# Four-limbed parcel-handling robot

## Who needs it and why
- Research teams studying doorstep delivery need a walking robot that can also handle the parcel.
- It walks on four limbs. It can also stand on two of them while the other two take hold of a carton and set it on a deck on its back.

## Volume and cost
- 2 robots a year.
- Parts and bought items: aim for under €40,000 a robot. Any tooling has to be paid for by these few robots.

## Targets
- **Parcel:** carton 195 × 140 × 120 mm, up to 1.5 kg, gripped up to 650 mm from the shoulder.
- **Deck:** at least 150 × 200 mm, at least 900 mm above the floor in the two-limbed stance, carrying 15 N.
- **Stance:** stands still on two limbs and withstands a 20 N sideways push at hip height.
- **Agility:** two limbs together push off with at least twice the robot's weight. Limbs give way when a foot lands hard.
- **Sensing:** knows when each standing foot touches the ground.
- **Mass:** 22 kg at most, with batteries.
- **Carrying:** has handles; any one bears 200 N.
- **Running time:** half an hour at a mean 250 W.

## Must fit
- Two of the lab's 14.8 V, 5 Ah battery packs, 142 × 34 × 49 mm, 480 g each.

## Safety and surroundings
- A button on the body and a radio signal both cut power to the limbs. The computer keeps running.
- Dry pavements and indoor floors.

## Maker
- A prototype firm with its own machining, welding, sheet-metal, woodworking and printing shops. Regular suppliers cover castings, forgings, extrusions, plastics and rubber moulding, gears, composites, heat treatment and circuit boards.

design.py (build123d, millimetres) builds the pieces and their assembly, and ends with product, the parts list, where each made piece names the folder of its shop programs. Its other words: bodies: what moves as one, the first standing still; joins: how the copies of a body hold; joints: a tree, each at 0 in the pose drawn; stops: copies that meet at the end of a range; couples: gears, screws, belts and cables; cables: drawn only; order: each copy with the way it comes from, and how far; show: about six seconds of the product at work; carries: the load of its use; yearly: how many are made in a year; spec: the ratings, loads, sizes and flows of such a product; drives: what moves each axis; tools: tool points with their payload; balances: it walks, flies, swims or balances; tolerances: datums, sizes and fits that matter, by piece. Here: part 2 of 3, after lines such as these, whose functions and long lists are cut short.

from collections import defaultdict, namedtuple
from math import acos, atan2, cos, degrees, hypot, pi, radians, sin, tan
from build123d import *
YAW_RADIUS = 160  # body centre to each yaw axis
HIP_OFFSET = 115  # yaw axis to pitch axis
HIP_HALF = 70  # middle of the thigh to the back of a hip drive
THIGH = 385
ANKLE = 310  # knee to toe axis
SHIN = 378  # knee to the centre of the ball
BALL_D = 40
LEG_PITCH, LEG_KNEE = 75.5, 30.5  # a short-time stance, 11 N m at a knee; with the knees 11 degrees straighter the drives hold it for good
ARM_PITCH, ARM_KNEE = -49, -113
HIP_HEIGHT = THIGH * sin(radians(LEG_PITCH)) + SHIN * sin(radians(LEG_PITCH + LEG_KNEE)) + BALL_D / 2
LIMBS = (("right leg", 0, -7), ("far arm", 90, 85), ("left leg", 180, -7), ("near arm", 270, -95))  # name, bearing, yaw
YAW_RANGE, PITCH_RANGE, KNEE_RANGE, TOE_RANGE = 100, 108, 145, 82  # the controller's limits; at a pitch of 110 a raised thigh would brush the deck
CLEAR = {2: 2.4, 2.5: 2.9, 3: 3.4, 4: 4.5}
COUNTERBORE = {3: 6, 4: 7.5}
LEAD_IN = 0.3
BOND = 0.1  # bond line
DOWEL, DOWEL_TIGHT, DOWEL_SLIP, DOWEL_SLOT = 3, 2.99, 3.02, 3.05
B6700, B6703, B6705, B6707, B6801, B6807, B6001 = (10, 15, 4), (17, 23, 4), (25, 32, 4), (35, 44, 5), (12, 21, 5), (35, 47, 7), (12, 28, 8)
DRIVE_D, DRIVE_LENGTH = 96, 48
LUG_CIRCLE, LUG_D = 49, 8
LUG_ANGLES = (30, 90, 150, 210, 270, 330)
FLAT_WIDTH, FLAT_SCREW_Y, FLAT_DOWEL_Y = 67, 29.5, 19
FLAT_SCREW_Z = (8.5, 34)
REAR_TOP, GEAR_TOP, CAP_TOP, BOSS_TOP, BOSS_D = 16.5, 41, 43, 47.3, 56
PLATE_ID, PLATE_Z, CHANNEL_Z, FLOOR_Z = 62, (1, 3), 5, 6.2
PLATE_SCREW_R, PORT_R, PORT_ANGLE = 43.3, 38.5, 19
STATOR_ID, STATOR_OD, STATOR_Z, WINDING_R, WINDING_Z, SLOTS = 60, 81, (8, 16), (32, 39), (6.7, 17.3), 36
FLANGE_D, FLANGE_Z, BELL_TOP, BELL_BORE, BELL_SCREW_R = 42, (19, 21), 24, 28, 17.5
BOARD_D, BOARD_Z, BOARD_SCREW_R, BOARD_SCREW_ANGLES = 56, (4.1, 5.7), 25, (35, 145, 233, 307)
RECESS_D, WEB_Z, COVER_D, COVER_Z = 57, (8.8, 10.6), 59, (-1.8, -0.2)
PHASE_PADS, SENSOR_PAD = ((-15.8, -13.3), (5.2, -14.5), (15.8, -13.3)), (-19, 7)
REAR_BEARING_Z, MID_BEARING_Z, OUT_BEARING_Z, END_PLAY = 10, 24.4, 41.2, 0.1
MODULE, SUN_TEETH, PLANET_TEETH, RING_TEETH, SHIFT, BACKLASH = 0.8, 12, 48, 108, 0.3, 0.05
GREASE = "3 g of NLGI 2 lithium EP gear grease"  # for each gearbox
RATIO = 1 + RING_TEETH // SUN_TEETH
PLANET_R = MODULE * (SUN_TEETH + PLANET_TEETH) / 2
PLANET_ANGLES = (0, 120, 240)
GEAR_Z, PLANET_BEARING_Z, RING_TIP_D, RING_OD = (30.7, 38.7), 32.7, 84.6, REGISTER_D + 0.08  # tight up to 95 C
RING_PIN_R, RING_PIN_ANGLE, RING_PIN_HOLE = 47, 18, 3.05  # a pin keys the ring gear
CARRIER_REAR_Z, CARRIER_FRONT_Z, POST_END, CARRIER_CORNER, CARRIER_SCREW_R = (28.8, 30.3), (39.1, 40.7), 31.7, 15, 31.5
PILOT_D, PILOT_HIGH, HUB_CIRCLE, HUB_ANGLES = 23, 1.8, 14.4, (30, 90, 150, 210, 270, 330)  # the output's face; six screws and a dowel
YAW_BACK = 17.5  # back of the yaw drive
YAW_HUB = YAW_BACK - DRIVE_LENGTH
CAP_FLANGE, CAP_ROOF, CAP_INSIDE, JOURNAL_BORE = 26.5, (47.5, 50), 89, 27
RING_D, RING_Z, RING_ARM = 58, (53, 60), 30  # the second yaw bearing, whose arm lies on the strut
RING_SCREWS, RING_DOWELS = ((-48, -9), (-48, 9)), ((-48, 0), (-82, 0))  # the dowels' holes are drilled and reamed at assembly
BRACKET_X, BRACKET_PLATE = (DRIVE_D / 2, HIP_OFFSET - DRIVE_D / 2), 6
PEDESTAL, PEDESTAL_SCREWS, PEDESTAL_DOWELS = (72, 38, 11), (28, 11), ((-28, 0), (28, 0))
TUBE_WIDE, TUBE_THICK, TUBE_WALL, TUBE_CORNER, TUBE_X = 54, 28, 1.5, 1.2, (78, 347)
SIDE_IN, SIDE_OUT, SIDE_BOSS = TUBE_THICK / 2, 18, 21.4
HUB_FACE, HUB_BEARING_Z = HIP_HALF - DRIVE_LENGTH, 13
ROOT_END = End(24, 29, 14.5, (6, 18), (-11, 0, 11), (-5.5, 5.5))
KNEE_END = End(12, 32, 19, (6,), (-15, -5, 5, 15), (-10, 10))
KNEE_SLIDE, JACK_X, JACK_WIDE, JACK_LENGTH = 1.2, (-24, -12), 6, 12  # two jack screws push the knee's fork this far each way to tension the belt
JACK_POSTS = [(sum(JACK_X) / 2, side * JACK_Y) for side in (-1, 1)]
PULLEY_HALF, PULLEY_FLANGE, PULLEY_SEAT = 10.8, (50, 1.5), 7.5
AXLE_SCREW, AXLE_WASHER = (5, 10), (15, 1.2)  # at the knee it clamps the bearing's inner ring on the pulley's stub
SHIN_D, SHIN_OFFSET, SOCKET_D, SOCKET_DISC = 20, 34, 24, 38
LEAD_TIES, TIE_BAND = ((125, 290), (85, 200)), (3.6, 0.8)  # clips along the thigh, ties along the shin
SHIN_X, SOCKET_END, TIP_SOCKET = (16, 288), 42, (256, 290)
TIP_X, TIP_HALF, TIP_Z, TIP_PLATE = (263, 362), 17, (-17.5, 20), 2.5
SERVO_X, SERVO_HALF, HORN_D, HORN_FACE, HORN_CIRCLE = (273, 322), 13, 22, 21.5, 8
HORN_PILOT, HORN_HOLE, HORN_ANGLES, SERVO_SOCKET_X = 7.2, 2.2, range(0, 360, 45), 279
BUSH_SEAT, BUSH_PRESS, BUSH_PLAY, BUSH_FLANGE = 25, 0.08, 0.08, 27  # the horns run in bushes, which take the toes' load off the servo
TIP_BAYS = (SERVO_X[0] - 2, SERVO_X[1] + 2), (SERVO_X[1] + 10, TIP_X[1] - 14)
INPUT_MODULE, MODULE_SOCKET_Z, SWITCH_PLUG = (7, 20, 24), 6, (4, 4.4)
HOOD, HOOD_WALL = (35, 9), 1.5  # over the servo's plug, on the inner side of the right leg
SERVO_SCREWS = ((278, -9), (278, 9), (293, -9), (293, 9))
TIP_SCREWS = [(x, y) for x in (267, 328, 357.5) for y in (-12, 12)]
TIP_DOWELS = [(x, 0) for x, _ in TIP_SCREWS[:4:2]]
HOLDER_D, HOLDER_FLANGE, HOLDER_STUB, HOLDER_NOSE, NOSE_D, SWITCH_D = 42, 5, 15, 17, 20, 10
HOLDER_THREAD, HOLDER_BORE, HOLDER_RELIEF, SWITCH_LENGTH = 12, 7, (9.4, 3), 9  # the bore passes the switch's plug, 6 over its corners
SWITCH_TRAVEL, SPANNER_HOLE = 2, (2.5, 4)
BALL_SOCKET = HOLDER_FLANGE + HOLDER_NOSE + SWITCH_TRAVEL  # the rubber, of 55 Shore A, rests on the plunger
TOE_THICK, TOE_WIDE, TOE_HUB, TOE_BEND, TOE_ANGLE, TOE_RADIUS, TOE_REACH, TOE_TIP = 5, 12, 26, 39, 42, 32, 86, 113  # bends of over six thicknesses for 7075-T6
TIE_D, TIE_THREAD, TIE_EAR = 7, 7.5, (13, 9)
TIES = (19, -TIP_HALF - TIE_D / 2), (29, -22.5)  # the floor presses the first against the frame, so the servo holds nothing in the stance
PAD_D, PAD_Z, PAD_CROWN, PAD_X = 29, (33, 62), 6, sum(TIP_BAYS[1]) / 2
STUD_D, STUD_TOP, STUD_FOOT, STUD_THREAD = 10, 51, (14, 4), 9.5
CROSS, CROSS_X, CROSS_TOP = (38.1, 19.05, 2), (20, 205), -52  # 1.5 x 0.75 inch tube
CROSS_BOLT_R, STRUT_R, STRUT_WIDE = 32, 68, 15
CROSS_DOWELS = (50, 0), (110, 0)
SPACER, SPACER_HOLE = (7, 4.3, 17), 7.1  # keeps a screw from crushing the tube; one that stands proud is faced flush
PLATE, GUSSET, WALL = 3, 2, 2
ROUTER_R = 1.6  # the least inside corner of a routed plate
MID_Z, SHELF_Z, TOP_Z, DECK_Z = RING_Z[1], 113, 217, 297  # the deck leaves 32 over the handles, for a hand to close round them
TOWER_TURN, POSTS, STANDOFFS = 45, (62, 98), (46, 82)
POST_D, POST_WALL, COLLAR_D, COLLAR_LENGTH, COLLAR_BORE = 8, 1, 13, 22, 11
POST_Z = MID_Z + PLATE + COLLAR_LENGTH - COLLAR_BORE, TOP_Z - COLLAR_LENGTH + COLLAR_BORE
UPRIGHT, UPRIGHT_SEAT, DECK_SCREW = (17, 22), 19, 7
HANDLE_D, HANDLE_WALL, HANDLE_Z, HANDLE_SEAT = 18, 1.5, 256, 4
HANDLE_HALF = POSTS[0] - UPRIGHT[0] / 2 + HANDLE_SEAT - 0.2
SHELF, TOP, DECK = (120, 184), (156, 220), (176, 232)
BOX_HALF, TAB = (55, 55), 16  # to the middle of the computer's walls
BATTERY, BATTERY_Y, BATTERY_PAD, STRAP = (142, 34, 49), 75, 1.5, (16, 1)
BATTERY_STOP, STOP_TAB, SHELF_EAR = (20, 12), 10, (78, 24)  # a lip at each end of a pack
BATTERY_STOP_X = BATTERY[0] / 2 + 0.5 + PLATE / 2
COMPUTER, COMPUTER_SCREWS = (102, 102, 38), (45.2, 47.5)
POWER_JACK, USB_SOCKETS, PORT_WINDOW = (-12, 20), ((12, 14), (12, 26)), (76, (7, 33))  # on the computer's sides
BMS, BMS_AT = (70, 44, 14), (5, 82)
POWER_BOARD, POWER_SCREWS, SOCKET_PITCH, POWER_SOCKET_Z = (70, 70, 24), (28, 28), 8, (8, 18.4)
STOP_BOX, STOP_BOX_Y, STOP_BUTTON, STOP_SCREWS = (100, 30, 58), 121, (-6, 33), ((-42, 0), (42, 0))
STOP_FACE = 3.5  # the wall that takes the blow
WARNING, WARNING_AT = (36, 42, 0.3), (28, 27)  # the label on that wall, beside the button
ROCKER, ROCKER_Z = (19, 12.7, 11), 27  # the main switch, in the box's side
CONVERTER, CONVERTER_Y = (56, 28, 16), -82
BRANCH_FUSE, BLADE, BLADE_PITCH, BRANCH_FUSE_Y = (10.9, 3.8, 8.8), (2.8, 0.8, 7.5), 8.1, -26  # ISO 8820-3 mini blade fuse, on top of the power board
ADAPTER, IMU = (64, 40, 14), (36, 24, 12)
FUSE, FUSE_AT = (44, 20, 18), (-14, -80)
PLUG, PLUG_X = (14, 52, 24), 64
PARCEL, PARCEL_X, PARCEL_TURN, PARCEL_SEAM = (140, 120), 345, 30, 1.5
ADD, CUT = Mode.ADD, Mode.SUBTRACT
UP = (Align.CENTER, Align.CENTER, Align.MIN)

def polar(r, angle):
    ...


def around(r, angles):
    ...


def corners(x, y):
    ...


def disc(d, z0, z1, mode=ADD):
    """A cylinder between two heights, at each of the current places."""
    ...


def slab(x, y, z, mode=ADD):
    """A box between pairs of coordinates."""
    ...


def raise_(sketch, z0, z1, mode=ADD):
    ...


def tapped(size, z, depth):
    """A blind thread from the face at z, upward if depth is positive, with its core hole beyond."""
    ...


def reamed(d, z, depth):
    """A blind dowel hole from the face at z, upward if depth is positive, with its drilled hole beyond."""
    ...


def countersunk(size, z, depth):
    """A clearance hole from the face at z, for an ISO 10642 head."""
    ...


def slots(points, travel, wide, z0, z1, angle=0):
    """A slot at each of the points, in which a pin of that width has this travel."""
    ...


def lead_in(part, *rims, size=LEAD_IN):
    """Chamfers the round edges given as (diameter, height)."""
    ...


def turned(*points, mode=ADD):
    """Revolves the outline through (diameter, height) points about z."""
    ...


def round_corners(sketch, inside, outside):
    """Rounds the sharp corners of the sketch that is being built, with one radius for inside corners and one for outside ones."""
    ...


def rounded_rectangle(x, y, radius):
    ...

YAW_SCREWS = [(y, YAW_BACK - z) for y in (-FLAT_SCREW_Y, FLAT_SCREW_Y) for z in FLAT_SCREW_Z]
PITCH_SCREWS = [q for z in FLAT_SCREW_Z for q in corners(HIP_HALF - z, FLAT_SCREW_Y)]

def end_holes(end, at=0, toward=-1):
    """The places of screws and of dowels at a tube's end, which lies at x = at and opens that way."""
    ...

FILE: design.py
def make_tip_frame():
    with BuildSketch() as lug:  # the shin's socket, seen from the knee
        with Locations((0, SHIN_OFFSET)):
            Circle(SOCKET_D / 2)
        with Locations((0, (TIP_Z[1] + SHIN_OFFSET) / 2)):
            Rectangle(SOCKET_D, SHIN_OFFSET - TIP_Z[1])
    with BuildPart() as p:
        slab(TIP_X, (-TIP_HALF, TIP_HALF), TIP_Z)
        extrude(Plane.YZ.offset(TIP_X[0]) * lug.sketch, amount=TIP_SOCKET[1] - TIP_X[0], dir=(1, 0, 0))
        with Locations(Plane((0, 0, SHIN_OFFSET), x_dir=(0, 1, 0), z_dir=(1, 0, 0))):
            disc(SOCKET_D, TIP_SOCKET[0], TIP_X[0])
            disc(SHIN_D + 2 * BOND, TIP_SOCKET[0], SHIN_X[1], CUT)
        for x in TIP_BAYS:  # for the servo and for the input module, open to both edges
            slab(x, (-TIP_HALF, TIP_HALF), (TIP_Z[0], -TIP_Z[0] + 0.2), CUT)
        with Locations((ANKLE, 0)):
            disc(BUSH_SEAT, 0, TIP_Z[1], CUT)
        with Locations((PAD_X, 0)):
            disc(CLEAR[4], 0, TIP_Z[1], CUT)
        with Locations(*TIP_SCREWS):
            tapped(3, TIP_Z[0], 7)
        with Locations(*TIP_DOWELS):
            reamed(DOWEL_TIGHT, TIP_Z[0], 8 - TIP_PLATE)
        with Locations(Plane.YZ):
            disc(HOLDER_THREAD, TIP_BAYS[1][1], TIP_X[1], CUT)
    return p.part


def make_tip_plate():
    z = (TIP_Z[0] - TIP_PLATE, TIP_Z[0])
    with BuildPart() as p:
        raise_(rounded_rectangle(TIP_X, (-TIP_HALF, TIP_HALF), 2), *z)
        with Locations((ANKLE, 0)):
            disc(BUSH_SEAT, *z, CUT)
        with Locations((PAD_X, 0)):
            disc(CLEAR[4], *z, CUT)
        with Locations(*TIP_DOWELS):
            disc(DOWEL_SLIP, *z, CUT)
        for size, points in ((3, TIP_SCREWS), (2.5, SERVO_SCREWS)):
            with Locations(*points):
                countersunk(size, z[0], TIP_PLATE)  # flush, since the toe bar sweeps over them
        raise_(rounded_rectangle((282, 289), (-6, 6), 3), *z, CUT)
    return p.part


def make_servo_cover():
    """A hood that is open toward the foot. It is stuck to the frame alone, so the tip plate still comes off."""
    (long, proud), low = HOOD, TIP_Z[0] + 0.2
    with BuildPart() as p:
        slab((TIP_X[0], TIP_X[0] + long), (TIP_HALF, TIP_HALF + proud), (low, TIP_Z[1]))
        fillet(p.faces().sort_by(Axis.Y)[-1].edges().sort_by(Axis.X)[:3], HOOD_WALL)
        slab((TIP_X[0] + 2 * HOOD_WALL, TIP_X[1]), (TIP_HALF, TIP_HALF + proud - HOOD_WALL), (low + HOOD_WALL, TIP_Z[1] - HOOD_WALL), CUT)
    return p.part


def make_toe_bush():
    """z outward along the toes' axis. The flange is the toe bar's thrust face. The thin wall passes the whole press on to the bore, which is turned larger by as much."""
    bore, seat, inner, outer, c = HORN_D + BUSH_PLAY + BUSH_PRESS, BUSH_SEAT + BUSH_PRESS, 0.2 - TIP_Z[0], HORN_FACE - END_PLAY, LEAD_IN
    with BuildPart() as p:
        turned((bore + 2 * c, inner), (seat - 2 * c, inner), (seat, inner + c), (seat, TIP_Z[1]), (BUSH_FLANGE, TIP_Z[1]), (BUSH_FLANGE, outer), (bore, outer), (bore, inner + c))
    return p.part


def make_input_module():
    """Stuck to the rib in the second bay, with one socket for the bus and one for the contact switch."""
    (thick, wide, high), x = INPUT_MODULE, TIP_BAYS[1][0]
    with BuildPart() as p:
        slab((x, x + thick), (-wide / 2, wide / 2), (-high / 2, high / 2))
        for z, half in ((-MODULE_SOCKET_Z, 5), (MODULE_SOCKET_Z, SWITCH_PLUG[1] / 2)):
            slab((x + (thick - SWITCH_PLUG[0]) / 2, x + (thick + SWITCH_PLUG[0]) / 2), (wide / 2 - 4, wide / 2), (z - half, z + half), CUT)
    return p.part


def make_servo_case():
    with BuildPart() as p:
        raise_(rounded_rectangle(SERVO_X, (-SERVO_HALF, SERVO_HALF), 3), TIP_Z[0], -TIP_Z[0])
        with Locations((ANKLE, 0)):
            disc(8.1, TIP_Z[0], -TIP_Z[0], CUT)
        with Locations(*SERVO_SCREWS):
            disc(2.5, TIP_Z[0], TIP_Z[0] + 7, CUT)
        for side in (-1, 1):  # a bus socket in each side, where the bay is open
            slab((SERVO_SOCKET_X - 2.5, SERVO_SOCKET_X + 2.5), (side * (SERVO_HALF - 4), side * SERVO_HALF), (-6.3, 6.3), CUT)
    return p.part


def make_servo_output():
    """The driven horn, which on an arm faces the toe bar, in one with the idler opposite"""
    with BuildPart() as p:
        disc(8, -HORN_FACE, HORN_FACE)
        for way in (-1, 1):
            disc(HORN_D, way * (0.1 - TIP_Z[0]), way * HORN_FACE)
            disc(7, way * HORN_FACE, way * (HORN_FACE + 2))
            with PolarLocations(HORN_CIRCLE, 8):
                disc(2, way * (0.1 - TIP_Z[0]), way * HORN_FACE, CUT)
    return p.part


def toe_blank(ear):
    """The flat part of a toe bar, up to its first bend."""
    straight = TOE_BEND - (TOE_RADIUS + TOE_THICK) * tan(radians(TOE_ANGLE / 2))
    with BuildSketch() as s:
        Circle(TOE_HUB / 2)
        Rectangle(straight, TOE_WIDE, align=(Align.MIN, Align.CENTER))
        if ear:
            first, second = (Vector(x, ear * y) for x, y in TIES)
            SlotCenterPoint(first / 2, first, TIE_EAR[0])
            SlotCenterPoint((first + second) / 2, second, TIE_EAR[1])
        round_corners(s, 2, 0)
    return s.sketch, straight


def toe_legs():
    """The straight lengths of a toe bar after its first and after its second bend."""
    first, second = ((TOE_RADIUS + TOE_THICK) * tan(radians(a / 2)) for a in (TOE_ANGLE, 90 - TOE_ANGLE))
    run = TOE_REACH - TOE_BEND
    return run / cos(radians(TOE_ANGLE)) - first - second, TOE_TIP - HORN_FACE - run * tan(radians(TOE_ANGLE)) - second


def toe_bar(ear):
    """z outward from the horn's face; the bar slants out and ends square to the horn."""
    (flat, straight), (slant, tip) = toe_blank(ear), toe_legs()
    with BuildPart() as p:
        raise_(flat, 0, TOE_THICK)
        with BuildLine(Plane.XZ) as path:
            first = JernArc((straight, TOE_THICK / 2), (1, 0), TOE_RADIUS + TOE_THICK / 2, TOE_ANGLE)
            run = PolarLine(first @ 1, slant, TOE_ANGLE)
            second = JernArc(run @ 1, run % 1, TOE_RADIUS + TOE_THICK / 2, 90 - TOE_ANGLE)
            PolarLine(second @ 1, tip, 90)
        with BuildSketch(Plane.YZ.offset(straight)):
            with Locations((0, TOE_THICK / 2)):
                Rectangle(TOE_WIDE, TOE_THICK)
        sweep(path=path.line)
        disc(HORN_PILOT, 0, TOE_THICK, CUT)
        with PolarLocations(HORN_CIRCLE, 8):
            disc(HORN_HOLE, 0, TOE_THICK, CUT)
        if ear:
            with Locations(*[(x, ear * y) for x, y in TIES]):
                disc(CLEAR[3], 0, TOE_THICK, CUT)
    return p.part


def make_toe_bar():
    return toe_bar(0)


def make_left_toe_bar():
    return toe_bar(1)


def make_right_toe_bar():
    with BuildPart() as p:
        add(toe_bar(1))
        mirror(about=Plane.XZ, mode=Mode.REPLACE)
    return p.part


def make_toe_tie():
    with BuildPart() as p:
        disc(TIE_D, -HORN_FACE, HORN_FACE)
        tapped(3, HORN_FACE, -TIE_THREAD)
        tapped(3, -HORN_FACE, TIE_THREAD)
    return p.part


def make_foot_holder():
    """z along the shin, from the tip frame's end."""
    (neck, relief), nose, c = HOLDER_RELIEF, HOLDER_FLANGE + HOLDER_NOSE, 0.5
    with BuildPart() as p:
        turned((HOLDER_BORE, -HOLDER_STUB), (neck, -HOLDER_STUB), (HOLDER_THREAD, (HOLDER_THREAD - neck) / 2 - HOLDER_STUB), (HOLDER_THREAD, -relief), (neck, -relief), (neck, 0),
               (HOLDER_D, 0), (HOLDER_D, HOLDER_FLANGE - c), (HOLDER_D - 2 * c, HOLDER_FLANGE), (NOSE_D, HOLDER_FLANGE), (NOSE_D, nose - c), (NOSE_D - 2 * c, nose), (SWITCH_D + BOND, nose), (SWITCH_D + BOND, nose - SWITCH_LENGTH),
               (HOLDER_BORE, nose - SWITCH_LENGTH))
        with Locations((0, 0, HOLDER_FLANGE / 2)), PolarLocations(HOLDER_D / 2, 2), Locations(Plane.YZ):
            disc(SPANNER_HOLE[0], -SPANNER_HOLE[1], 0, CUT)  # for a hook spanner: the foot comes off to change the ball, once its switch is unplugged
    return p.part


def make_contact_switch():
    nose = HOLDER_FLANGE + HOLDER_NOSE
    with BuildPart() as p:
        disc(SWITCH_D, nose - SWITCH_LENGTH, nose)
        disc(5, nose, nose + SWITCH_TRAVEL)
    return p.part


def make_ball_foot():
    centre = SHIN - TIP_X[1]
    with BuildPart() as p:
        with Locations((0, 0, centre)):
            Sphere(BALL_D / 2)
        disc(BALL_D, centre - BALL_D, HOLDER_FLANGE, CUT)
        disc(NOSE_D + BOND, HOLDER_FLANGE, BALL_SOCKET, CUT)
    return p.part


def make_pad_stud():
    (foot, high), z = STUD_FOOT, TIP_Z[1]
    with BuildPart() as p:
        turned((0, z), (foot, z), (foot, z + high), (STUD_D, z + high), (STUD_D, STUD_TOP - 0.5), (STUD_D - 1, STUD_TOP), (0, STUD_TOP))
        tapped(4, z, STUD_THREAD)
    return p.part


def make_grip_pad():
    widest = PAD_Z[1] - PAD_CROWN
    with BuildPart() as p:
        with BuildSketch(Plane.XZ):
            with BuildLine():
                Polyline((PAD_D / 2 - PAD_CROWN, PAD_Z[1]), (0, PAD_Z[1]), (0, STUD_TOP), (STUD_D / 2 + BOND / 2, STUD_TOP), (STUD_D / 2 + BOND / 2, PAD_Z[0]), (9, PAD_Z[0]))
                TangentArc((PAD_D / 2, widest), (9, PAD_Z[0]), tangent=(0, -1))
                RadiusArc((PAD_D / 2, widest), (PAD_D / 2 - PAD_CROWN, PAD_Z[1]), -PAD_CROWN)
            make_face()
        revolve(axis=Axis.Z)
    return p.part


PARCEL_LENGTH = 2 * YAW_RADIUS * sin(radians(LIMBS[1][2])) - 2 * PAD_Z[1]


def make_parcel():
    with BuildPart() as p:
        slab((-PARCEL[0] / 2, PARCEL[0] / 2), (-PARCEL[1] / 2, PARCEL[1] / 2), (0, PARCEL_LENGTH))
        with Locations((0, 0, 0), (0, 0, PARCEL_LENGTH)):
            Box(PARCEL_SEAM, PARCEL[1], 2 * PARCEL_SEAM, mode=CUT)  # where the flaps meet
    return p.part


# ================================================================ the body
CROSS_HOLES = [(CROSS_BOLT_R, 0), (STRUT_R, 0), *[(YAW_RADIUS + x, y) for x, y in corners(*PEDESTAL_SCREWS)]]
FOOT_DOWELS = [(YAW_RADIUS + x, y) for x, y in PEDESTAL_DOWELS]


def make_cross_tube():
    wide, high, wall = CROSS
    with BuildPart() as p:
        with BuildSketch(Plane.YZ.offset(CROSS_X[0])):
            Rectangle(wide, high)
            Rectangle(wide - 2 * wall, high - 2 * wall, mode=CUT)
        extrude(amount=CROSS_X[1] - CROSS_X[0])
        with Locations(*CROSS_HOLES):
            disc(CLEAR[4], -high, high, CUT)
            disc(SPACER_HOLE, 0, high, CUT)
        with Locations(*FOOT_DOWELS):
            disc(DOWEL_SLIP, -high, high, CUT)
        with Locations(*CROSS_DOWELS):
            disc(DOWEL_TIGHT, 0, high, CUT)
    return p.part


def make_spacer_sleeve():
    outside, bore, length = SPACER
    with BuildPart() as p:
        disc(outside, 0, length)
        disc(bore, 0, length, CUT)
    return p.part


def cross_plate(reach, waist):
    """A four-armed plate over the cross tubes, with their bolt holes."""
    with BuildSketch() as s:
        Rectangle(2 * reach, CROSS[0])
        Rectangle(CROSS[0], 2 * reach)
        RegularPolygon(waist, 4)
        round_corners(s, 15, 5)
        for r in (CROSS_BOLT_R, STRUT_R):
            with PolarLocations(r, 4):
                Circle(CLEAR[4] / 2, mode=CUT)
    return s.sketch


def unit_screws(size):
    """Where a bought electronic unit has its two threads."""
    return [(x, 0) for x in (6 - size[0] / 2, size[0] / 2 - 6)]


def make_base_plate():
    with BuildPart() as p:
        raise_(cross_plate(YAW_RADIUS - PEDESTAL[0] / 2 - 4, 84), 0, PLATE)
        with Locations(*unit_screws(IMU)):
            disc(CLEAR[3], 0, PLATE, CUT)
        with PolarLocations(0, 4), Locations(*CROSS_DOWELS):
            disc(DOWEL_SLIP, 0, PLATE, CUT)
    return p.part


def make_belly_gusset():
    with BuildPart() as p:
        raise_(cross_plate(STRUT_R + 10, 62), 0, GUSSET)
        disc(36, 0, GUSSET, CUT)
    return p.part


def make_strut():
    """x outward, y up, z through its thickness."""
    low, high, half, bow = CROSS_TOP + PLATE, RING_Z[0], STRUT_WIDE / 2, 4
    with BuildPart() as p:
        with BuildSketch():
            with BuildLine():
                for x in (-half, half):
                    Line((x, low), (x, low + 14))
                    ThreePointArc((x, low + 14), (x + bow, (low + high) / 2), (x, high - 14))
                    Line((x, high - 14), (x, high))
                Line((-half, low), (half, low))
                Line((-half, high), (half, high))
            make_face()
        extrude(amount=5, both=True)
        with Locations(Plane.ZX):
            tapped(4, low, 9)
            tapped(4, high, -9)
    return p.part


def on_limbs(points):
    """Points given along the right leg, repeated for all four limbs, in the tower's coordinates."""
    return [polar(hypot(x, y), degrees(atan2(y, x)) + 90 * k - TOWER_TURN) for k in range(4) for x, y in points]


def shifted(points, x, y):
    return [(a + x, b + y) for a, b in points]


RING_BOLTS = on_limbs(shifted(RING_SCREWS, YAW_RADIUS, 0))
RING_PINS = on_limbs(shifted(RING_DOWELS, YAW_RADIUS, 0))
POWER_BOLTS = on_limbs([POWER_SCREWS])
PLUG_BOLTS = [(x, y) for x in (-PLUG_X, PLUG_X) for y, _ in unit_screws(PLUG[1:])]
DECK_BOLTS = [(x, y + side * DECK_SCREW) for x, y in corners(*POSTS) for side in (-1, 1)]
MID_HOLES = ((0, 58), (0, -58))  # ways for the cables to the lower bay


def make_middle_plate():
    with BuildSketch() as s:
        Rectangle(2 * POSTS[0] + 22, 2 * POSTS[1] + 20)
        for angle in (0, 90):
            Rectangle(2 * (YAW_RADIUS + RING_SCREWS[0][0] + 8), 34, rotation=angle - TOWER_TURN)
        Rectangle(STOP_BOX[0] + 2, STOP_BOX_Y + STOP_BOX[1] / 2 + 1, align=(Align.CENTER, Align.MIN))
        round_corners(s, ROUTER_R, 1.5)
        with Locations(*RING_BOLTS, *on_limbs([(STRUT_R, 0)])):
            Circle(CLEAR[4] / 2, mode=CUT)
        with Locations(*corners(*POSTS), *corners(*STANDOFFS), *POWER_BOLTS, *PLUG_BOLTS, *shifted(unit_screws(CONVERTER), 0, CONVERTER_Y), *shifted(STOP_SCREWS, 0, STOP_BOX_Y),
                       *unit_screws(ADAPTER)):
            Circle(CLEAR[3] / 2, mode=CUT)
        with Locations(*RING_PINS):
            Circle(DOWEL_TIGHT / 2, mode=CUT)
        with Locations(*MID_HOLES):
            SlotOverall(30, 14, mode=CUT)
    with BuildPart() as p:
        raise_(s.sketch, 0, PLATE)
    return p.part


def tab_slots():
    slots(corners(BOX_HALF[0], 30), TAB + 0.2, WALL + 0.2, 0, PLATE, 90)
    slots(corners(30, BOX_HALF[1]), TAB + 0.2, WALL + 0.2, 0, PLATE)


def make_shelf():
    with BuildSketch() as s:
        Rectangle(*SHELF)
        with Locations((0, -BATTERY_Y), (0, BATTERY_Y)):
            Rectangle(2 * SHELF_EAR[0], SHELF_EAR[1])
        round_corners(s, ROUTER_R, 3)
    strap_y = BATTERY_Y - BATTERY[1] / 2 - 1.3
    with BuildPart() as p:
        raise_(s.sketch, 0, PLATE)
        raise_(rounded_rectangle((-30, 30), (-40, 40), 8), 0, PLATE, CUT)
        tab_slots()
        slots([(0, -strap_y), (0, strap_y)], STRAP[0], 2.6, 0, PLATE)
        slots(corners(BATTERY_STOP_X, BATTERY_Y), STOP_TAB + 0.2, PLATE + BOND, 0, PLATE, 90)
        with Locations(*corners(*STANDOFFS)):
            countersunk(3, PLATE, -PLATE)
        with Locations(*corners(*COMPUTER_SCREWS)):
            disc(CLEAR[3], 0, PLATE, CUT)
    return p.part


def make_top_plate():
    with BuildPart() as p:
        raise_(rounded_rectangle((-TOP[0] / 2, TOP[0] / 2), (-TOP[1] / 2, TOP[1] / 2), 5), 0, PLATE)
        tab_slots()
        with Locations(*corners(*POSTS), *shifted(unit_screws(FUSE), *FUSE_AT), *shifted(unit_screws(BMS), *BMS_AT)):
            disc(CLEAR[3], 0, PLATE, CUT)
    return p.part


def make_deck():
    with BuildPart() as p:
        raise_(rounded_rectangle((-DECK[0] / 2, DECK[0] / 2), (-DECK[1] / 2, DECK[1] / 2), 4), 0, PLATE)
        with Locations(*DECK_BOLTS):
            countersunk(3, PLATE, -PLATE)
    return p.part


def wall(half):
    """A wall of the computer's box, y up from the shelf, with two tabs above and two below."""
    high = TOP_Z - SHELF_Z - PLATE - 0.2
    with BuildSketch() as s:
        Rectangle(2 * half, high, align=(Align.CENTER, Align.MIN))
        with Locations((-30, high / 2), (30, high / 2)):
            Rectangle(TAB, high + 2 * PLATE - 0.6)
            with Locations(*corners(TAB / 2 + ROUTER_R, high / 2)):
                Circle(ROUTER_R, mode=CUT)  # the cutter's relief beside each tab
    return s.sketch


def make_side_wall():
    with BuildPart() as p:
        raise_(wall(BOX_HALF[1] + WALL / 2), -WALL / 2, WALL / 2)
        with Locations((-24, 70), (24, 70)):
            disc(12, -WALL, WALL, CUT)
        raise_(rounded_rectangle((-PORT_WINDOW[0] / 2, PORT_WINDOW[0] / 2), PORT_WINDOW[1], 5), -WALL, WALL, CUT)
    return p.part


def make_end_wall():
    with BuildPart() as p:
        raise_(wall(BOX_HALF[0] - WALL / 2 - 0.2), -WALL / 2, WALL / 2)
        raise_(rounded_rectangle((-22, 22), (48, 88), 5), -WALL, WALL, CUT)
    return p.part


def make_battery_stop():
    """y up from the shelf; its tab is bonded in the shelf's ear."""
    wide, high = BATTERY_STOP
    with BuildSketch() as s:
        Rectangle(wide, high, align=(Align.CENTER, Align.MIN))
        fillet(s.vertices().group_by(Axis.Y)[-1], 3)
        Rectangle(STOP_TAB, PLATE, align=(Align.CENTER, Align.MAX))
        with Locations((-STOP_TAB / 2 - ROUTER_R, 0), (STOP_TAB / 2 + ROUTER_R, 0)):
            Circle(ROUTER_R, mode=CUT)
    with BuildPart() as p:
        raise_(s.sketch, -PLATE / 2, PLATE / 2)
    return p.part


def make_post():
    with BuildPart() as p:
        disc(POST_D, *POST_Z)
        disc(POST_D - 2 * POST_WALL, *POST_Z, CUT)
    return p.part


def make_post_collar():
    with BuildPart() as p:
        disc(COLLAR_D, 0, COLLAR_LENGTH)
        lead_in(p, (COLLAR_D, COLLAR_LENGTH), size=0.8)
        disc(POST_D + BOND, COLLAR_LENGTH - COLLAR_BORE, COLLAR_LENGTH, CUT)
        disc(3, 0, COLLAR_LENGTH, CUT)
    return p.part


def make_upright():
    """x along the deck's edge, y up from the top plate, z toward the other end of the handle."""
    (deep, wide), high = UPRIGHT, DECK_Z - TOP_Z - PLATE
    with BuildPart() as p:
        slab((-wide / 2, wide / 2), (0, high), (-deep / 2, deep / 2))
        with Locations((0, HANDLE_Z - TOP_Z - PLATE)):
            disc(HANDLE_D + BOND, deep / 2 - HANDLE_SEAT, deep / 2, CUT)
        lead_in(p, (HANDLE_D + BOND, deep / 2))
        with Locations(Plane.ZX):
            disc(CLEAR[3], 0, high, CUT)
            disc(COUNTERBORE[3], UPRIGHT_SEAT, high, CUT)
            with Locations((0, -DECK_SCREW), (0, DECK_SCREW)):
                tapped(3, high, -8)
    return p.part


def make_handle():
    with BuildPart() as p:
        disc(HANDLE_D, -HANDLE_HALF, HANDLE_HALF)
        disc(HANDLE_D - 2 * HANDLE_WALL, -HANDLE_HALF, HANDLE_HALF, CUT)
    return p.part


def make_stop_box():
    (long, deep, high), skin = STOP_BOX, 2
    with BuildPart() as p:
        with BuildSketch(Plane.XZ):
            Rectangle(long, high, align=(Align.CENTER, Align.MIN))
        extrude(amount=deep / 2, both=True)
        fillet(p.edges().filter_by(Axis.Y).group_by(Axis.Z)[-1], 6)
        slab((skin - long / 2, long / 2 - skin), (skin - deep / 2, deep / 2 - STOP_FACE), (0, high - 6), CUT)
        slab((6 - long / 2, long / 2 - 6), (skin - deep / 2, deep / 2 - STOP_FACE), (0, high - skin), CUT)
        for x, _ in STOP_SCREWS:
            slab((x - 4 * abs(x) / x, abs(x) / x * (long / 2 - 1)), (-4, 4), (0, 12))
        with Locations(*STOP_SCREWS):
            disc(2.2, 0, 10, CUT)
        with Locations(Plane.ZX), Locations(STOP_BUTTON[::-1]):
            disc(19.4, 0, deep, CUT)
            disc(8, -deep, 0, CUT)
        slab((-long / 2, skin - long / 2), (-ROCKER[1] / 2 - 0.1, ROCKER[1] / 2 + 0.1), (ROCKER_Z - ROCKER[0] / 2 - 0.1, ROCKER_Z + ROCKER[0] / 2 + 0.1), CUT)
    return p.part


def make_warning_label():
    """In the stop box's directions, on its outer face."""
    (wide, high, thick), face = WARNING, STOP_BOX[1] / 2
    with BuildPart() as p:
        slab((-wide / 2, wide / 2), (face, face + thick), (-high / 2, high / 2))
    return p.part


def make_main_switch():
    """z out of the panel, whose face is z = 0; a sprung barb at each end snaps behind it."""
    long, wide, deep = ROCKER
    with BuildPart() as p:
        slab((-long / 2 - 1, long / 2 + 1), (-7.5, 7.5), (0, 2))
        slab((-long / 2, long / 2), (-wide / 2, wide / 2), (-deep, 0))
        for side in (-1, 1):
            slab((side * 3.1, side * 3.9), (-2.4, 2.4), (-deep - 6, -deep))
        with BuildSketch(Plane.XZ):
            Polygon((-8.3, 2), (8.3, 2), (8.3, 5), (-8.3, 3), align=None)
            Polygon((-long / 2, -6), (long / 2, -6), (long / 2 + 0.6, -2.05), (-long / 2 - 0.6, -2.05), align=None)
        extrude(amount=5, both=True)
    return p.part


def make_stop_button():
    with BuildPart() as p:
        turned((0, -15), (17, -15), (17, -11), (19, -11), (19, 0), (27, 0), (25, 3), (16, 3), (16, 13), (13, 15), (0, 15))
    return p.part


def make_stop_button_nut():
    with BuildPart() as p:
        with BuildSketch():
            RegularPolygon(11, 6, major_radius=False)
            Circle(9.5, mode=CUT)
        extrude(amount=3)
    return p.part


def unit(size, screws, radius=2):
    """A bought electronic unit, standing on z = 0, with M3 threads from below."""
    with BuildPart() as p:
        raise_(rounded_rectangle((-size[0] / 2, size[0] / 2), (-size[1] / 2, size[1] / 2), radius), 0, size[2])
        with Locations(*screws):
            disc(3, 0, 7, CUT)
    return p.part


def make_computer():
    with BuildPart() as p:
        add(unit(COMPUTER, corners(*COMPUTER_SCREWS), 8))
        disc(56, COMPUTER[2] - 3, COMPUTER[2], CUT)
        disc(22, COMPUTER[2] - 3, COMPUTER[2] - 1)
        with Locations(Plane.YZ), Locations(POWER_JACK):
            disc(6, COMPUTER[0] / 2 - 8, COMPUTER[0] / 2, CUT)
        for y, z in USB_SOCKETS:
            slab((-COMPUTER[0] / 2, 8 - COMPUTER[0] / 2), (y - 6.3, y + 6.3), (z - 2.6, z + 2.6), CUT)
    return p.part


def fuse_blades(mode):
    with GridLocations(BLADE_PITCH, 0, 2, 1):
        Box(*BLADE, align=(Align.CENTER, Align.CENTER, Align.MAX), mode=mode)


def make_power_board():
    with BuildPart() as p:
        add(unit(POWER_BOARD, corners(*POWER_SCREWS), 4))
        with Locations(Location((0, 0, 0), (0, 0, TOWER_TURN))), Locations(*unit_screws(ADAPTER)):
            disc(8, 0, 4, CUT)
        with PolarLocations(POWER_BOARD[0] / 2, 4), GridLocations(0, SOCKET_PITCH, 1, 4):  # to each limb: three power sockets and one for the bus
            slab((-4, 0), (-2.7, 2.7), POWER_SOCKET_Z, CUT)
        with Locations((0, BRANCH_FUSE_Y, POWER_BOARD[2])):
            fuse_blades(CUT)
    return p.part


def make_converter_fuse():
    with BuildPart() as p:
        Box(*BRANCH_FUSE, align=UP)
        fuse_blades(ADD)
    return p.part

def make_battery_management():
    return unit(BMS, unit_screws(BMS))


def make_converter():
    with BuildPart() as p:
        add(unit(CONVERTER, unit_screws(CONVERTER)))
        with GridLocations(0, 5, 1, 5):
            slab((-CONVERTER[0], CONVERTER[0]), (-1.2, 1.2), (CONVERTER[2] - 4, CONVERTER[2]), CUT)
    return p.part


def make_bus_adapter():
    return unit(ADAPTER, unit_screws(ADAPTER))


def make_inertial_sensor():
    return unit(IMU, unit_screws(IMU))


def make_main_fuse():
    return unit(FUSE, unit_screws(FUSE), 4)


def make_battery_plug():
    return unit((PLUG[1], PLUG[0], PLUG[2]), unit_screws(PLUG[1:]), 3)


def make_battery():
    with BuildPart() as p:
        Box(*BATTERY, align=UP)
        fillet(p.edges().filter_by(Axis.X), 3)
    return p.part


def make_battery_pad():
    with BuildPart() as p:
        Box(SHELF[0] - 8, BATTERY[1] - 2, BATTERY_PAD, align=UP)
    return p.part


def make_battery_strap():
    half, high = BATTERY[1] / 2, BATTERY_PAD + BATTERY[2]
    with BuildPart() as p:
        with BuildSketch(Plane.YZ):
            add(rounded_rectangle((-half - STRAP[1], half + STRAP[1]), (-PLATE - STRAP[1], high + STRAP[1]), STRAP[1] + 0.1))
            add(rounded_rectangle((-half, half), (-PLATE, high), 0.1), mode=CUT)
        extrude(amount=STRAP[0] / 2, both=True)
    return p.part


def make_standoff():
    with BuildPart() as p:
        with BuildSketch():
            RegularPolygon(2.75, 6, major_radius=False)
        extrude(amount=SHELF_Z - MID_Z - PLATE)
        disc(3, 0, 10, CUT)
        disc(3, SHELF_Z - MID_Z - PLATE - 10, SHELF_Z, CUT)
    return p.part


# ================================================================ standard parts
def socket(d, top):
    with BuildSketch(Plane.XY.offset(top)) as key:
        RegularPolygon(d / 2, 6, major_radius=False)
    extrude(key.sketch, amount=-0.55 * d, mode=CUT)


def make_cap_screw(d, length):
    head, key = {2: (3.8, 1.5), 3: (5.5, 2.5), 4: (7, 3)}[d]
    with BuildPart() as p:
        disc(d, -length, 0)
        disc(head, 0, d)
        socket(key, d)
    return p.part


def make_button_screw(d, length):
    head, high, key = {3: (5.7, 1.65, 2), 4: (7.6, 2.2, 2.5), 5: (9.5, 2.75, 3)}[d]
    with BuildPart() as p:
        turned((0, -length), (d, -length), (d, 0), (head, 0), (head, 0.25 * high), (0.5 * head, high), (0, high))
        socket(key, high)
    return p.part


def make_axle_screw():
    """A button screw with its captive washer, which bears at z = 0."""
    outside, thick = AXLE_WASHER
    with BuildPart() as p:
        disc(outside, 0, thick)
        with Locations((0, 0, thick)):
            add(make_button_screw(*AXLE_SCREW))
    return p.part


def make_countersunk_screw(d, length):
    with BuildPart() as p:
        turned((0, -length), (d, -length), (d, -0.62 * d), (2.24 * d, 0), (0, 0))
        socket({2: 1.3, 2.5: 1.5, 3: 2}[d], 0)
    return p.part


def make_tapping_screw():
    with BuildPart() as p:
        disc(2.9, -9.5, 0)
        disc(5.6, 0, 2.2)
    return p.part


def make_set_screw(d, length):
    with BuildPart() as p:
        disc(d, -length, 0)
        socket(d / 2, 0)
    return p.part


def make_dowel(length):
    with BuildPart() as p:
        disc(DOWEL, 0, length)
        lead_in(p, (DOWEL, 0), (DOWEL, length))
    return p.part


def make_lock_nut():
    with BuildPart() as p:
        with BuildSketch():
            RegularPolygon(3.5, 6, major_radius=False)
        extrude(amount=3.2)
        disc(6.6, 3.2, 5)
        disc(4, 0, 5, CUT)
    return p.part


# ================================================================ where every copy stands, what holds it, and the order of assembly
PLACES, BODIES = defaultdict(list), {"body": []}
JOINS, JOINTS, STOPS, COUPLES, DRIVES, TOOLS, CABLES = [], [], [], [], [], [], []
FLIP = Rot(180, 0, 0)


def point(frame, *at):
    return [round(v, 4) for v in (frame * Pos(*at)).position]


def way(frame, *along):
    return [round(v, 6) for v in ((frame * Pos(*along)).position - frame.position).normalized()]


def put(name, body, place):
    PLACES[name].append(place)
    copy = f"{name}-{len(PLACES[name])}"
    BODIES.setdefault(body, []).append(copy)
    return copy


def put_all(name, body, frame, points, z, down=False):
    """Screws or pins at the points; down: the head is below."""
    return [put(name, body, frame * Pos(x, y, z) * (FLIP if down else Pos())) for x, y in points]


def bearing(name, inner_body, outer_body, place):
    return [put(f"{name} inner ring", inner_body, place), put(f"{name} outer ring", outer_body, place)]


class Group:
    """A set of pieces that is built aside; directions are given in its frame."""

    def __init__(self, name, frame, first):
        self.name, self.frame, self.steps = name, frame, []
        self.add(first)

    def add(self, what, z=None, travel=60, along=None, **more):
        if isinstance(what, Group):
            self.steps.append({"group": what.name, "steps": what.steps})
            what = "@" + what.name
        step = {"put": [what] if isinstance(what, str) else what, **more}
        if z or along:
            step.update({"from": way(self.frame, *(along or (0, 0, z))), "travel": travel})
        self.steps.append(step)
        return what


def join(how, base, *others):
    JOINS.extend([other, base, how] for other in others)


def hinge(name, on, moves, frame, axis, span=None, **more):
    JOINTS.append({"name": name, "type": "hinge", "on": on, "moves": moves, "at": point(frame, 0, 0, 0), "axis": axis, **more, **({"range": [round(v, 1) for v in span]} if span else {})})


def cable(d, finish, *stations):
    """Each station: body, frame, point and direction in that frame."""
    CABLES.append({"d": d, "finish": finish, "through": [[body, point(frame, *at), way(frame, *along)] for body, frame, at, along in stations]})


def add_drive(name, joint, axis, back, output, case, carrier, elbows=True, dowels=True):
    """One drive. back is its housing's frame and output its carrier's; the carrier turns about axis as the joint does."""
    x = (back.inverse() * output * Pos(1, 0, 0)).position
    turn = degrees(atan2(x.Y, x.X))
    rotor, spin = f"{name} rotor", back * Rot(0, 0, RATIO * turn)

    drive = Group(f"{name} drive", back, rear := put("Rear housing", case, back))
    filler = drive.add(put("Thermal filler", case, back), 1)
    stator = drive.add(put("Stator", case, back), 1)
    rear_bearing = drive.add(bearing("Rotor bearing", rotor, case, back * Pos(0, 0, REAR_BEARING_Z)), 1)
    if dowels:
        join("press", rear, *drive.add([put("Dowel 3x8", case, back * Pos(DRIVE_D / 2 - 3, y, FLAT_SCREW_Z[0]) * Rot(0, 90, 0)) for y in (-FLAT_DOWEL_Y, FLAT_DOWEL_Y)], along=(1, 0, 0)))
    join("glue", rear, stator, filler)
    join("press", rear, rear_bearing[1])

    runner = Group(rotor, back, shaft := put("Rotor shaft", rotor, spin))
    front_bearing = runner.add(bearing("Rotor bearing", rotor, carrier, back * Pos(0, 0, MID_BEARING_Z)), 1)
    sun = runner.add(put("Sun gear", rotor, spin), 1)
    bell = runner.add(put("Rotor bell", rotor, spin), 1)
    runner.add(put_all("Button screw M3x5", rotor, spin, around(BELL_SCREW_R, (45, 135, 225, 315)), FLANGE_Z[0], True), -1)
    join("glue", shaft, runner.add(put("Encoder magnet", rotor, spin), -1))
    drive.add(runner, 1)

    gearbox = Group(f"{name} gear housing", back, housing := put("Gear housing", case, back))
    ring = gearbox.add(put("Ring gear", case, back), 1)
    pin = gearbox.add(put("Dowel 3x8", case, back * Pos(*polar(RING_PIN_R, RING_PIN_ANGLE), GEAR_Z[0])), 1)
    middle = gearbox.add(bearing("Carrier bearing", carrier, case, back * Pos(0, 0, MID_BEARING_Z)), 1)
    join("press", housing, ring, middle[1])
    drive.add(gearbox, 1)
    join("press", shaft, sun, front_bearing[0])
    hinge(rotor, case, rotor, back, axis)

    cage = Group(f"{name} carrier", back, front := put("Front carrier", carrier, output))
    for k, angle in enumerate(PLANET_ANGLES):
        body = f"{name} planet {k + 1}"
        seat = output * Rot(0, 0, angle) * Pos(PLANET_R, 0, 0)
        wheel = Group(body, back, planet := put("Planet gear", body, seat * Rot(0, 0, -turn * RING_TEETH / PLANET_TEETH)))
        rings = wheel.add(bearing("Planet bearing", carrier, body, seat * Pos(0, 0, PLANET_BEARING_Z)), -1)
        cage.add(wheel, -1)
        join("press", planet, rings[1])
        hinge(body, carrier, body, seat, axis)
        COUPLES.append({"follows": body, "drive": joint, "ratio": -RING_TEETH / PLANET_TEETH, "between": [planet, ring], "planet": True})
    COUPLES.append({"follows": rotor, "drive": joint, "ratio": RATIO, "between": [sun, planet], "planet": True})
    cage.add(put("Rear carrier", carrier, output), -1)
    cage.add(put_all("Countersunk screw M3x8", carrier, output, around(CARRIER_SCREW_R, PLANET_ANGLES), CARRIER_REAR_Z[0], True), -1)
    out_bearing = cage.add(bearing("Output bearing", carrier, case, back * Pos(0, 0, OUT_BEARING_Z)), 1)
    join("press", front, out_bearing[0], cage.add(put("Dowel 3x8", carrier, output * Pos(HUB_CIRCLE, 0, DRIVE_LENGTH - 4.5)), 1))
    drive.add(cage, 1)
    drive.add(put("Output cap", case, back), 1, note=f"first spread {GREASE} over sun, planets and ring")
    drive.add(put_all("Countersunk screw M3x35", case, back, around(LUG_CIRCLE, LUG_ANGLES), CAP_TOP), 1)

    drive.add(put("Drive board", case, back * Pos(0, 0, BOARD_Z[0])), -1)
    drive.add(put("Board cover", case, back), -1)
    drive.add(put_all("Countersunk screw M2x10", case, back, around(BOARD_SCREW_R, BOARD_SCREW_ANGLES), COVER_Z[0], True), -1)
    join("glue", rear, drive.add(put("Coolant plate", case, back), -1))
    drive.add(put_all("Cap screw M2x5", case, back, around(PLATE_SCREW_R, LUG_ANGLES), PLATE_Z[0], True), -1)
    ports = around(PORT_R, (-PORT_ANGLE, PORT_ANGLE))
    drive.add(put_all("Coolant elbow", case, back, ports, PLATE_Z[0]) if elbows else put_all("Coolant plug", case, back, ports, PLATE_Z[0] - 1.5, True), -1)
    for x, y in (*PHASE_PADS, SENSOR_PAD):
        out = Vector(x, y).normalized()
        cable(1.5 if y < 0 else 1, "copper" if y < 0 else "yellow plastic", (case, back, (*tuple(out * WINDING_R[0] * 0.99)[:2], STATOR_Z[1] + 0.9), tuple(-out)), (case, back, (*tuple(out * 27)[:2], STATOR_Z[1] + 0.9), tuple(-out)),
              (case, back, (x, y, BOARD_Z[1]), (0, 0, -1)))
    return drive, [stator, bell]


def add_tip(name, shin, toe, shank, arm, pad_side):
    """The shin with its socket, and the tip with servo, ball and toes. shank is the shin's frame."""
    group = Group(f"{name} shin", shank, socket_ := put("Shin socket", shin, shank))
    join("press", socket_, group.add(put("Dowel 3x8", shin, shank * Pos(-HUB_CIRCLE, 0, HUB_FACE - 3.5)), -1))
    tube = group.add(put("Shin tube", shin, shank), along=(1, 0, 0))
    tip = Group(f"{name} tip", shank, frame := put("Tip frame", shin, shank))
    join("glue", tube, socket_, frame)
    ankle = shank * Pos(ANKLE, 0, 0)
    join("press", frame, tip.add(put("Toe bush", shin, ankle), 1))
    lid = Group(f"{name} tip plate", shank, plate := put("Tip plate", shin, shank))
    join("press", plate, lid.add(put("Toe bush", shin, ankle * FLIP), -1))
    if arm:
        wall_, inside = (tip, 0.2 - TIP_Z[0]) if pad_side > 0 else (lid, -TIP_Z[0])
        place = shank * Pos(PAD_X, 0, 0) * (FLIP if pad_side < 0 else Pos())
        stud = wall_.add(put("Pad stud", shin, place), pad_side)
        wall_.add(put("Button screw M4x10", shin, place * Pos(0, 0, inside) * FLIP), -pad_side)
        join("glue", stud, pad := wall_.add(put("Grip pad", shin, place), pad_side))
        TOOLS.append({"on": pad, "at": point(place, 0, 0, PAD_Z[1]), "payload_kg": 0.75})  # half of a 1.5 kg parcel
    end = shank * Pos(TIP_X[1], 0, 0) * Rot(0, 90, 0)
    holder = tip.add(put("Foot holder", shin, end), along=(1, 0, 0))
    join("glue", holder, tip.add(put("Contact switch", shin, end), along=(1, 0, 0)), tip.add(put("Ball foot", shin, end), along=(1, 0, 0)))
    join("glue", frame, tip.add(put("Input module", shin, shank), -1))
    servo = tip.add([put("Servo case", shin, shank), put("Servo output", toe, ankle)], -1)
    tip.add(lid, -1)
    tip.add(put_all("Countersunk screw M3x8", shin, shank, TIP_SCREWS, TIP_Z[0] - TIP_PLATE, True), -1)
    join("press", frame, *tip.add(put_all("Dowel 3x8", shin, shank, TIP_DOWELS, TIP_Z[0] - TIP_PLATE), -1))
    tip.add(put_all("Countersunk screw M2.5x8", shin, shank, SERVO_SCREWS, TIP_Z[0] - TIP_PLATE, True), -1)
    if name == "right leg":
        join("glue", frame, tip.add(put("Servo cover", shin, shank), along=(0, 1, 0)))
    for side in (-pad_side,) if arm else (1, -1):
        horn = ankle * (FLIP if side < 0 else Pos())
        tip.add(put("Toe bar" if arm else "Left toe bar" if side > 0 else "Right toe bar", toe, horn * Pos(0, 0, HORN_FACE)), side)
        tip.add(put_all("Cap screw M2x8", toe, horn, around(HORN_CIRCLE, HORN_ANGLES), HORN_FACE + TOE_THICK), side)
    if not arm:
        ties = tip.add(put_all("Toe tie", toe, ankle, TIES, 0), along=(0, -1, 0))
        STOPS.append({"joint": f"{name} toe", "at": 0, "between": [ties[0], frame]})
        for side in (1, -1):
            tip.add(put_all("Button screw M3x10", toe, ankle, TIES, side * (HORN_FACE + TOE_THICK), side < 0), side)
    group.add(tip, along=(1, 0, 0))
    for x, turn in zip(LEAD_TIES[1], (0, 180)):
        join("tie", tube, group.add(put("Shin tie", shin, shank * Pos(x, 0, SHIN_OFFSET) * Rot(turn, 0, 0) * Plane.YZ.location), in_place="tied"))
    axis = way(shank, 0, 0, 1)
    hinge(f"{name} toe", shin, toe, ankle, axis, (-TOE_RANGE, TOE_RANGE if arm else 0))
    DRIVES.append({"joint": f"{name} toe", "by": servo, "rated": 1, "peak": 2.5, "speed": 330, "brake": False})
    return group


def add_pulley(name, body, thigh, place):
    """A pulley with its flange and the bearing on its hub."""
    group = Group(f"{name} pulley set", place, pulley := put("Pulley", body, place))
    join("glue", pulley, group.add(put("Pulley flange", body, place), 1))
    join("press", pulley, group.add(bearing("Hub bearing", body, thigh, place * Pos(0, 0, HUB_BEARING_Z)), 1)[0])
    return group, pulley


def add_limb(name, bearing_, yaw):
    arm = "arm" in name
    hand = -1 if arm else 1  # an arm is a leg turned over about its long axis
    pitch, knee = (ARM_PITCH, ARM_KNEE) if arm else (LEG_PITCH, LEG_KNEE)
    hip, thigh, shin, toe, pulley = (f"{name} {part}" for part in ("hip", "thigh", "shin", "toes", "knee pulley"))
    post = Pos(0, 0, HIP_HEIGHT) * Rot(0, 0, bearing_) * Pos(YAW_RADIUS, 0, 0)
    swing = post * Rot(0, 0, yaw)
    axle = swing * Pos(HIP_OFFSET, 0, 0) * Rot(-90 * hand, 0, 0)
    upper = axle * Rot(0, 0, hand * pitch)
    fork = upper * Pos(THIGH, 0, 0)
    shank = fork * Rot(0, 0, hand * knee)
    wheel = upper * Rot(0, 0, hand * knee)
    across = way(swing, 0, 1, 0)
    aside = {f"{other} yaw": -turn for other, _, turn in LIMBS if "arm" in other}  # the arms stand on both sides of the left leg, and swing back before it turns far
    hinge(f"{name} yaw", "body", hip, swing, [0, 0, 1], (-YAW_RANGE - yaw, YAW_RANGE - yaw), **({"after": aside} if "left" in name else {}))
    hinge(f"{name} pitch", hip, thigh, axle, across, (-PITCH_RANGE - pitch, PITCH_RANGE - pitch))
    hinge(f"{name} knee", thigh, shin, fork, across, (-KNEE_RANGE - knee, KNEE_RANGE - knee))
    hinge(pulley, hip, pulley, axle, across)

    yaw_back, pitch_back, knee_back = swing * Pos(0, 0, YAW_BACK) * FLIP, axle * Pos(0, 0, HIP_HALF) * Rot(0, 180, 0), axle * Pos(0, 0, -HIP_HALF) * Rot(0, 0, 180)
    yaw_drive, yaw_motor = add_drive(f"{name} yaw", f"{name} yaw", [0, 0, -1], yaw_back, post * Pos(0, 0, YAW_BACK) * FLIP, hip, "body", elbows=False)
    pitch_drive, pitch_motor = add_drive(f"{name} pitch", f"{name} pitch", across, pitch_back, upper * Pos(0, 0, HIP_HALF) * FLIP, hip, thigh)
    knee_drive, knee_motor = add_drive(f"{name} knee", pulley, across, knee_back, wheel * Pos(0, 0, -HIP_HALF), hip, pulley, dowels=False)
    for joint, motor in (("yaw", yaw_motor), ("pitch", pitch_motor), ("knee", knee_motor)):
        DRIVES.append({"joint": f"{name} {joint}", "by": motor, "rated": 7.8, "peak": 32, "speed": 1800, "brake": False, **({"with": f"{name} pitch"} if joint == "knee" else {})})

    # the thigh: a collar is bonded into each end of its tube, the belt goes through, and a core is pinned in each collar
    leg = Group(f"{name} thigh", upper, tube := put("Thigh tube", thigh, upper))
    ends = (("Root", upper * Pos(TUBE_X[0], 0, 0), ROOT_END), ("Knee", upper * Pos(TUBE_X[1], 0, 0) * Rot(0, 0, 180), KNEE_END))
    for which, mouth, _ in ends:
        join("glue", tube, leg.add(put(f"{which} collar", thigh, mouth), along=way(upper.inverse() * mouth, -1, 0, 0)))
    belt = leg.add(put("Belt", thigh, upper), in_place="threaded")
    for which, mouth, end in ends:
        block = leg.add(put(f"{which} core", thigh, mouth), path=[[(end.head + 2) * v for v in way(mouth, -1, 0, 0)], [60 * v for v in way(mouth, 0, 0, 1)]])
        join("press", block, *leg.add(put_all("Dowel 3x36", thigh, mouth, end_holes(end)[1], -SIDE_OUT), 1))
    join("glue", tube, *leg.add([put("Lead clip", thigh, upper * Pos(x, 0, SIDE_IN) * Plane.YZ.location) for x in LEAD_TIES[0]], 1))
    root_screws, knee_screws = end_holes(ROOT_END, TUBE_X[0])[0], end_holes(KNEE_END, TUBE_X[1], 1)[0]
    hub = around(HUB_CIRCLE, HUB_ANGLES)

    # the knee: the fork goes on drawn in, and its screws are tightened once the jack screws have brought the belt to 700 N a run
    lower = add_tip(name, shin, toe, shank, arm, 1 if "near" in name else -1)
    side, knee_pulley = add_pulley(f"{name} knee", shin, thigh, shank * Rot(0, 0, 180))
    side.add(put("Knee plate", thigh, fork), 1)
    lower.add(side, -1)
    lower.add(put_all("Cap screw M3x20", shin, shank, hub, PULLEY_SEAT, True), -1)
    leg.add(lower, 1, 100)
    side = Group(f"{name} knee cover", upper, cover := put("Knee cover", thigh, fork))
    join("press", cover, side.add(bearing("Knee bearing", shin, thigh, fork * Pos(0, 0, -SIDE_IN - B6001[2])), 1)[1])
    leg.add(side, -1)
    leg.add(put("Axle screw", shin, shank * Pos(0, 0, -SIDE_IN - B6001[2]) * FLIP), -1)
    leg.add(put_all("Button screw M3x10", thigh, fork, JACK_POSTS, -SIDE_OUT, True), -1)
    leg.add([put("Jack screw", thigh, upper * Pos(TUBE_X[1] + KNEE_END.head + JACK_LENGTH, y, 0) * Rot(0, 90, 0)) for _, y in JACK_POSTS], along=(1, 0, 0))
    for way_ in (1, -1):
        leg.add(put_all("Button screw M3x12", thigh, upper, knee_screws, way_ * SIDE_OUT, way_ < 0), way_)

    # the root: the knee drive carries the pulley, the pitch drive the thigh
    side, hip_pulley = add_pulley(f"{name} hip", pulley, thigh, wheel * FLIP)
    side.add(put("Root cover", thigh, upper), 1)
    side.add(knee_drive, 1)
    side.add(put_all("Cap screw M3x20", pulley, wheel, hub, -PULLEY_SEAT), -1)
    leg.add(side, -1, 100)
    leg.add(put_all("Button screw M3x12", thigh, upper, root_screws, -SIDE_OUT, True), -1)
    side = Group(f"{name} pitch side", upper, plate := put("Root plate", thigh, upper))
    join("press", plate, side.add(bearing("Pulley bearing", pulley, thigh, upper * Pos(0, 0, SIDE_IN)), -1)[1])
    side.add(pitch_drive, 1)
    side.add(put_all("Cap screw M3x10", thigh, upper, hub, HUB_FACE - 4.5, True), -1)
    leg.add(side, 1, 100)
    leg.add(put_all("Button screw M3x12", thigh, upper, root_screws, SIDE_OUT), 1)
    COUPLES.append({"follows": pulley, "drive": f"{name} knee", "between": [hip_pulley, knee_pulley], "belt": belt})

    # the hip
    face = swing * Plane.YZ.location
    limb = Group(name, swing, yaw_drive)
    limb.add(put("Hip bracket", hip, face), along=(1, 0, 0))
    limb.add(put_all("Cap screw M4x12", hip, face, YAW_SCREWS, BRACKET_X[0] + BRACKET_PLATE), along=(1, 0, 0))
    limb.add(leg, along=(1, 0, 0), travel=150)
    limb.add(put_all("Cap screw M4x12", hip, face, PITCH_SCREWS, BRACKET_X[1] - BRACKET_PLATE, True), along=(-1, 0, 0), travel=130)
    pedestal = limb.add(put("Pedestal", "body", post), -1)
    limb.add(put_all("Cap screw M3x20", "body", post, hub, YAW_HUB - 14.5, True), -1)
    hat = Group(f"{name} cap", swing, cap := put("Yaw cap", hip, swing))
    join("press", cap, hat.add(put("Cable bush", hip, swing), 1))
    limb.add(hat, 1)
    limb.add(put_all("Cap screw M3x16", hip, swing, around(LUG_CIRCLE, LUG_ANGLES), CAP_FLANGE), 1)
    top = limb.add(bearing("Output bearing", hip, "body", post * Pos(0, 0, RING_Z[0])), 1)
    join("press", cap, top[0])
    ring = limb.add(put("Bearing ring", "body", post), 1)
    return limb, dict(name=name, hand=hand, bend=hand * knee, post=post, swing=swing, axle=axle, upper=upper, fork=fork, shank=shank, pedestal=pedestal, ring=ring, backs=(yaw_back, pitch_back, knee_back))


CENTRE = Pos(0, 0, HIP_HEIGHT)
TOWER = CENTRE * Rot(0, 0, TOWER_TURN)
SPOKES = [CENTRE * Rot(0, 0, bearing_) for _, bearing_, _ in LIMBS]


def add_frame():
    bottom = CROSS_TOP - CROSS[1] - GUSSET
    bolts, struts = around(CROSS_BOLT_R, (0, 90, 180, 270)), around(STRUT_R, (0, 90, 180, 270))
    robot = Group("robot", CENTRE, put("Base plate", "body", CENTRE * Pos(0, 0, CROSS_TOP)))
    robot.add(put("Inertial sensor", "body", CENTRE * Pos(0, 0, CROSS_TOP + PLATE)), 1)
    robot.add(put_all("Button screw M3x8", "body", CENTRE, unit_screws(IMU), CROSS_TOP, True), -1)
    tubes = [put("Cross tube", "body", spoke * Pos(0, 0, CROSS_TOP - CROSS[1] / 2)) for spoke in SPOKES]
    for (name, *_), spoke, tube in zip(LIMBS, SPOKES, tubes):
        beam = Group(f"{name} cross tube", spoke, tube)
        beam.add(put_all("Spacer sleeve", "body", spoke, CROSS_HOLES, CROSS_TOP - CROSS[1] + CROSS[2]), 1)
        robot.add(beam, -1)
    robot.add(put("Belly gusset", "body", CENTRE * Pos(0, 0, bottom)), -1)
    robot.add(put_all("Button screw M4x30", "body", CENTRE, bolts, bottom, True), -1)
    robot.add(put_all("Lock nut M4", "body", CENTRE, bolts, CROSS_TOP + PLATE), 1)
    robot.add([put("Strut", "body", spoke * Pos(STRUT_R, 0, 0) * Rot(90, 0, 0)) for spoke in SPOKES], 1, 130)
    robot.add(put_all("Button screw M4x30", "body", CENTRE, struts, bottom, True), -1)
    for spoke, tube in zip(SPOKES, tubes):
        join("press", tube, *robot.add(put_all("Dowel 3x8", "body", spoke, CROSS_DOWELS, CROSS_TOP + PLATE, True), 1))
    return robot
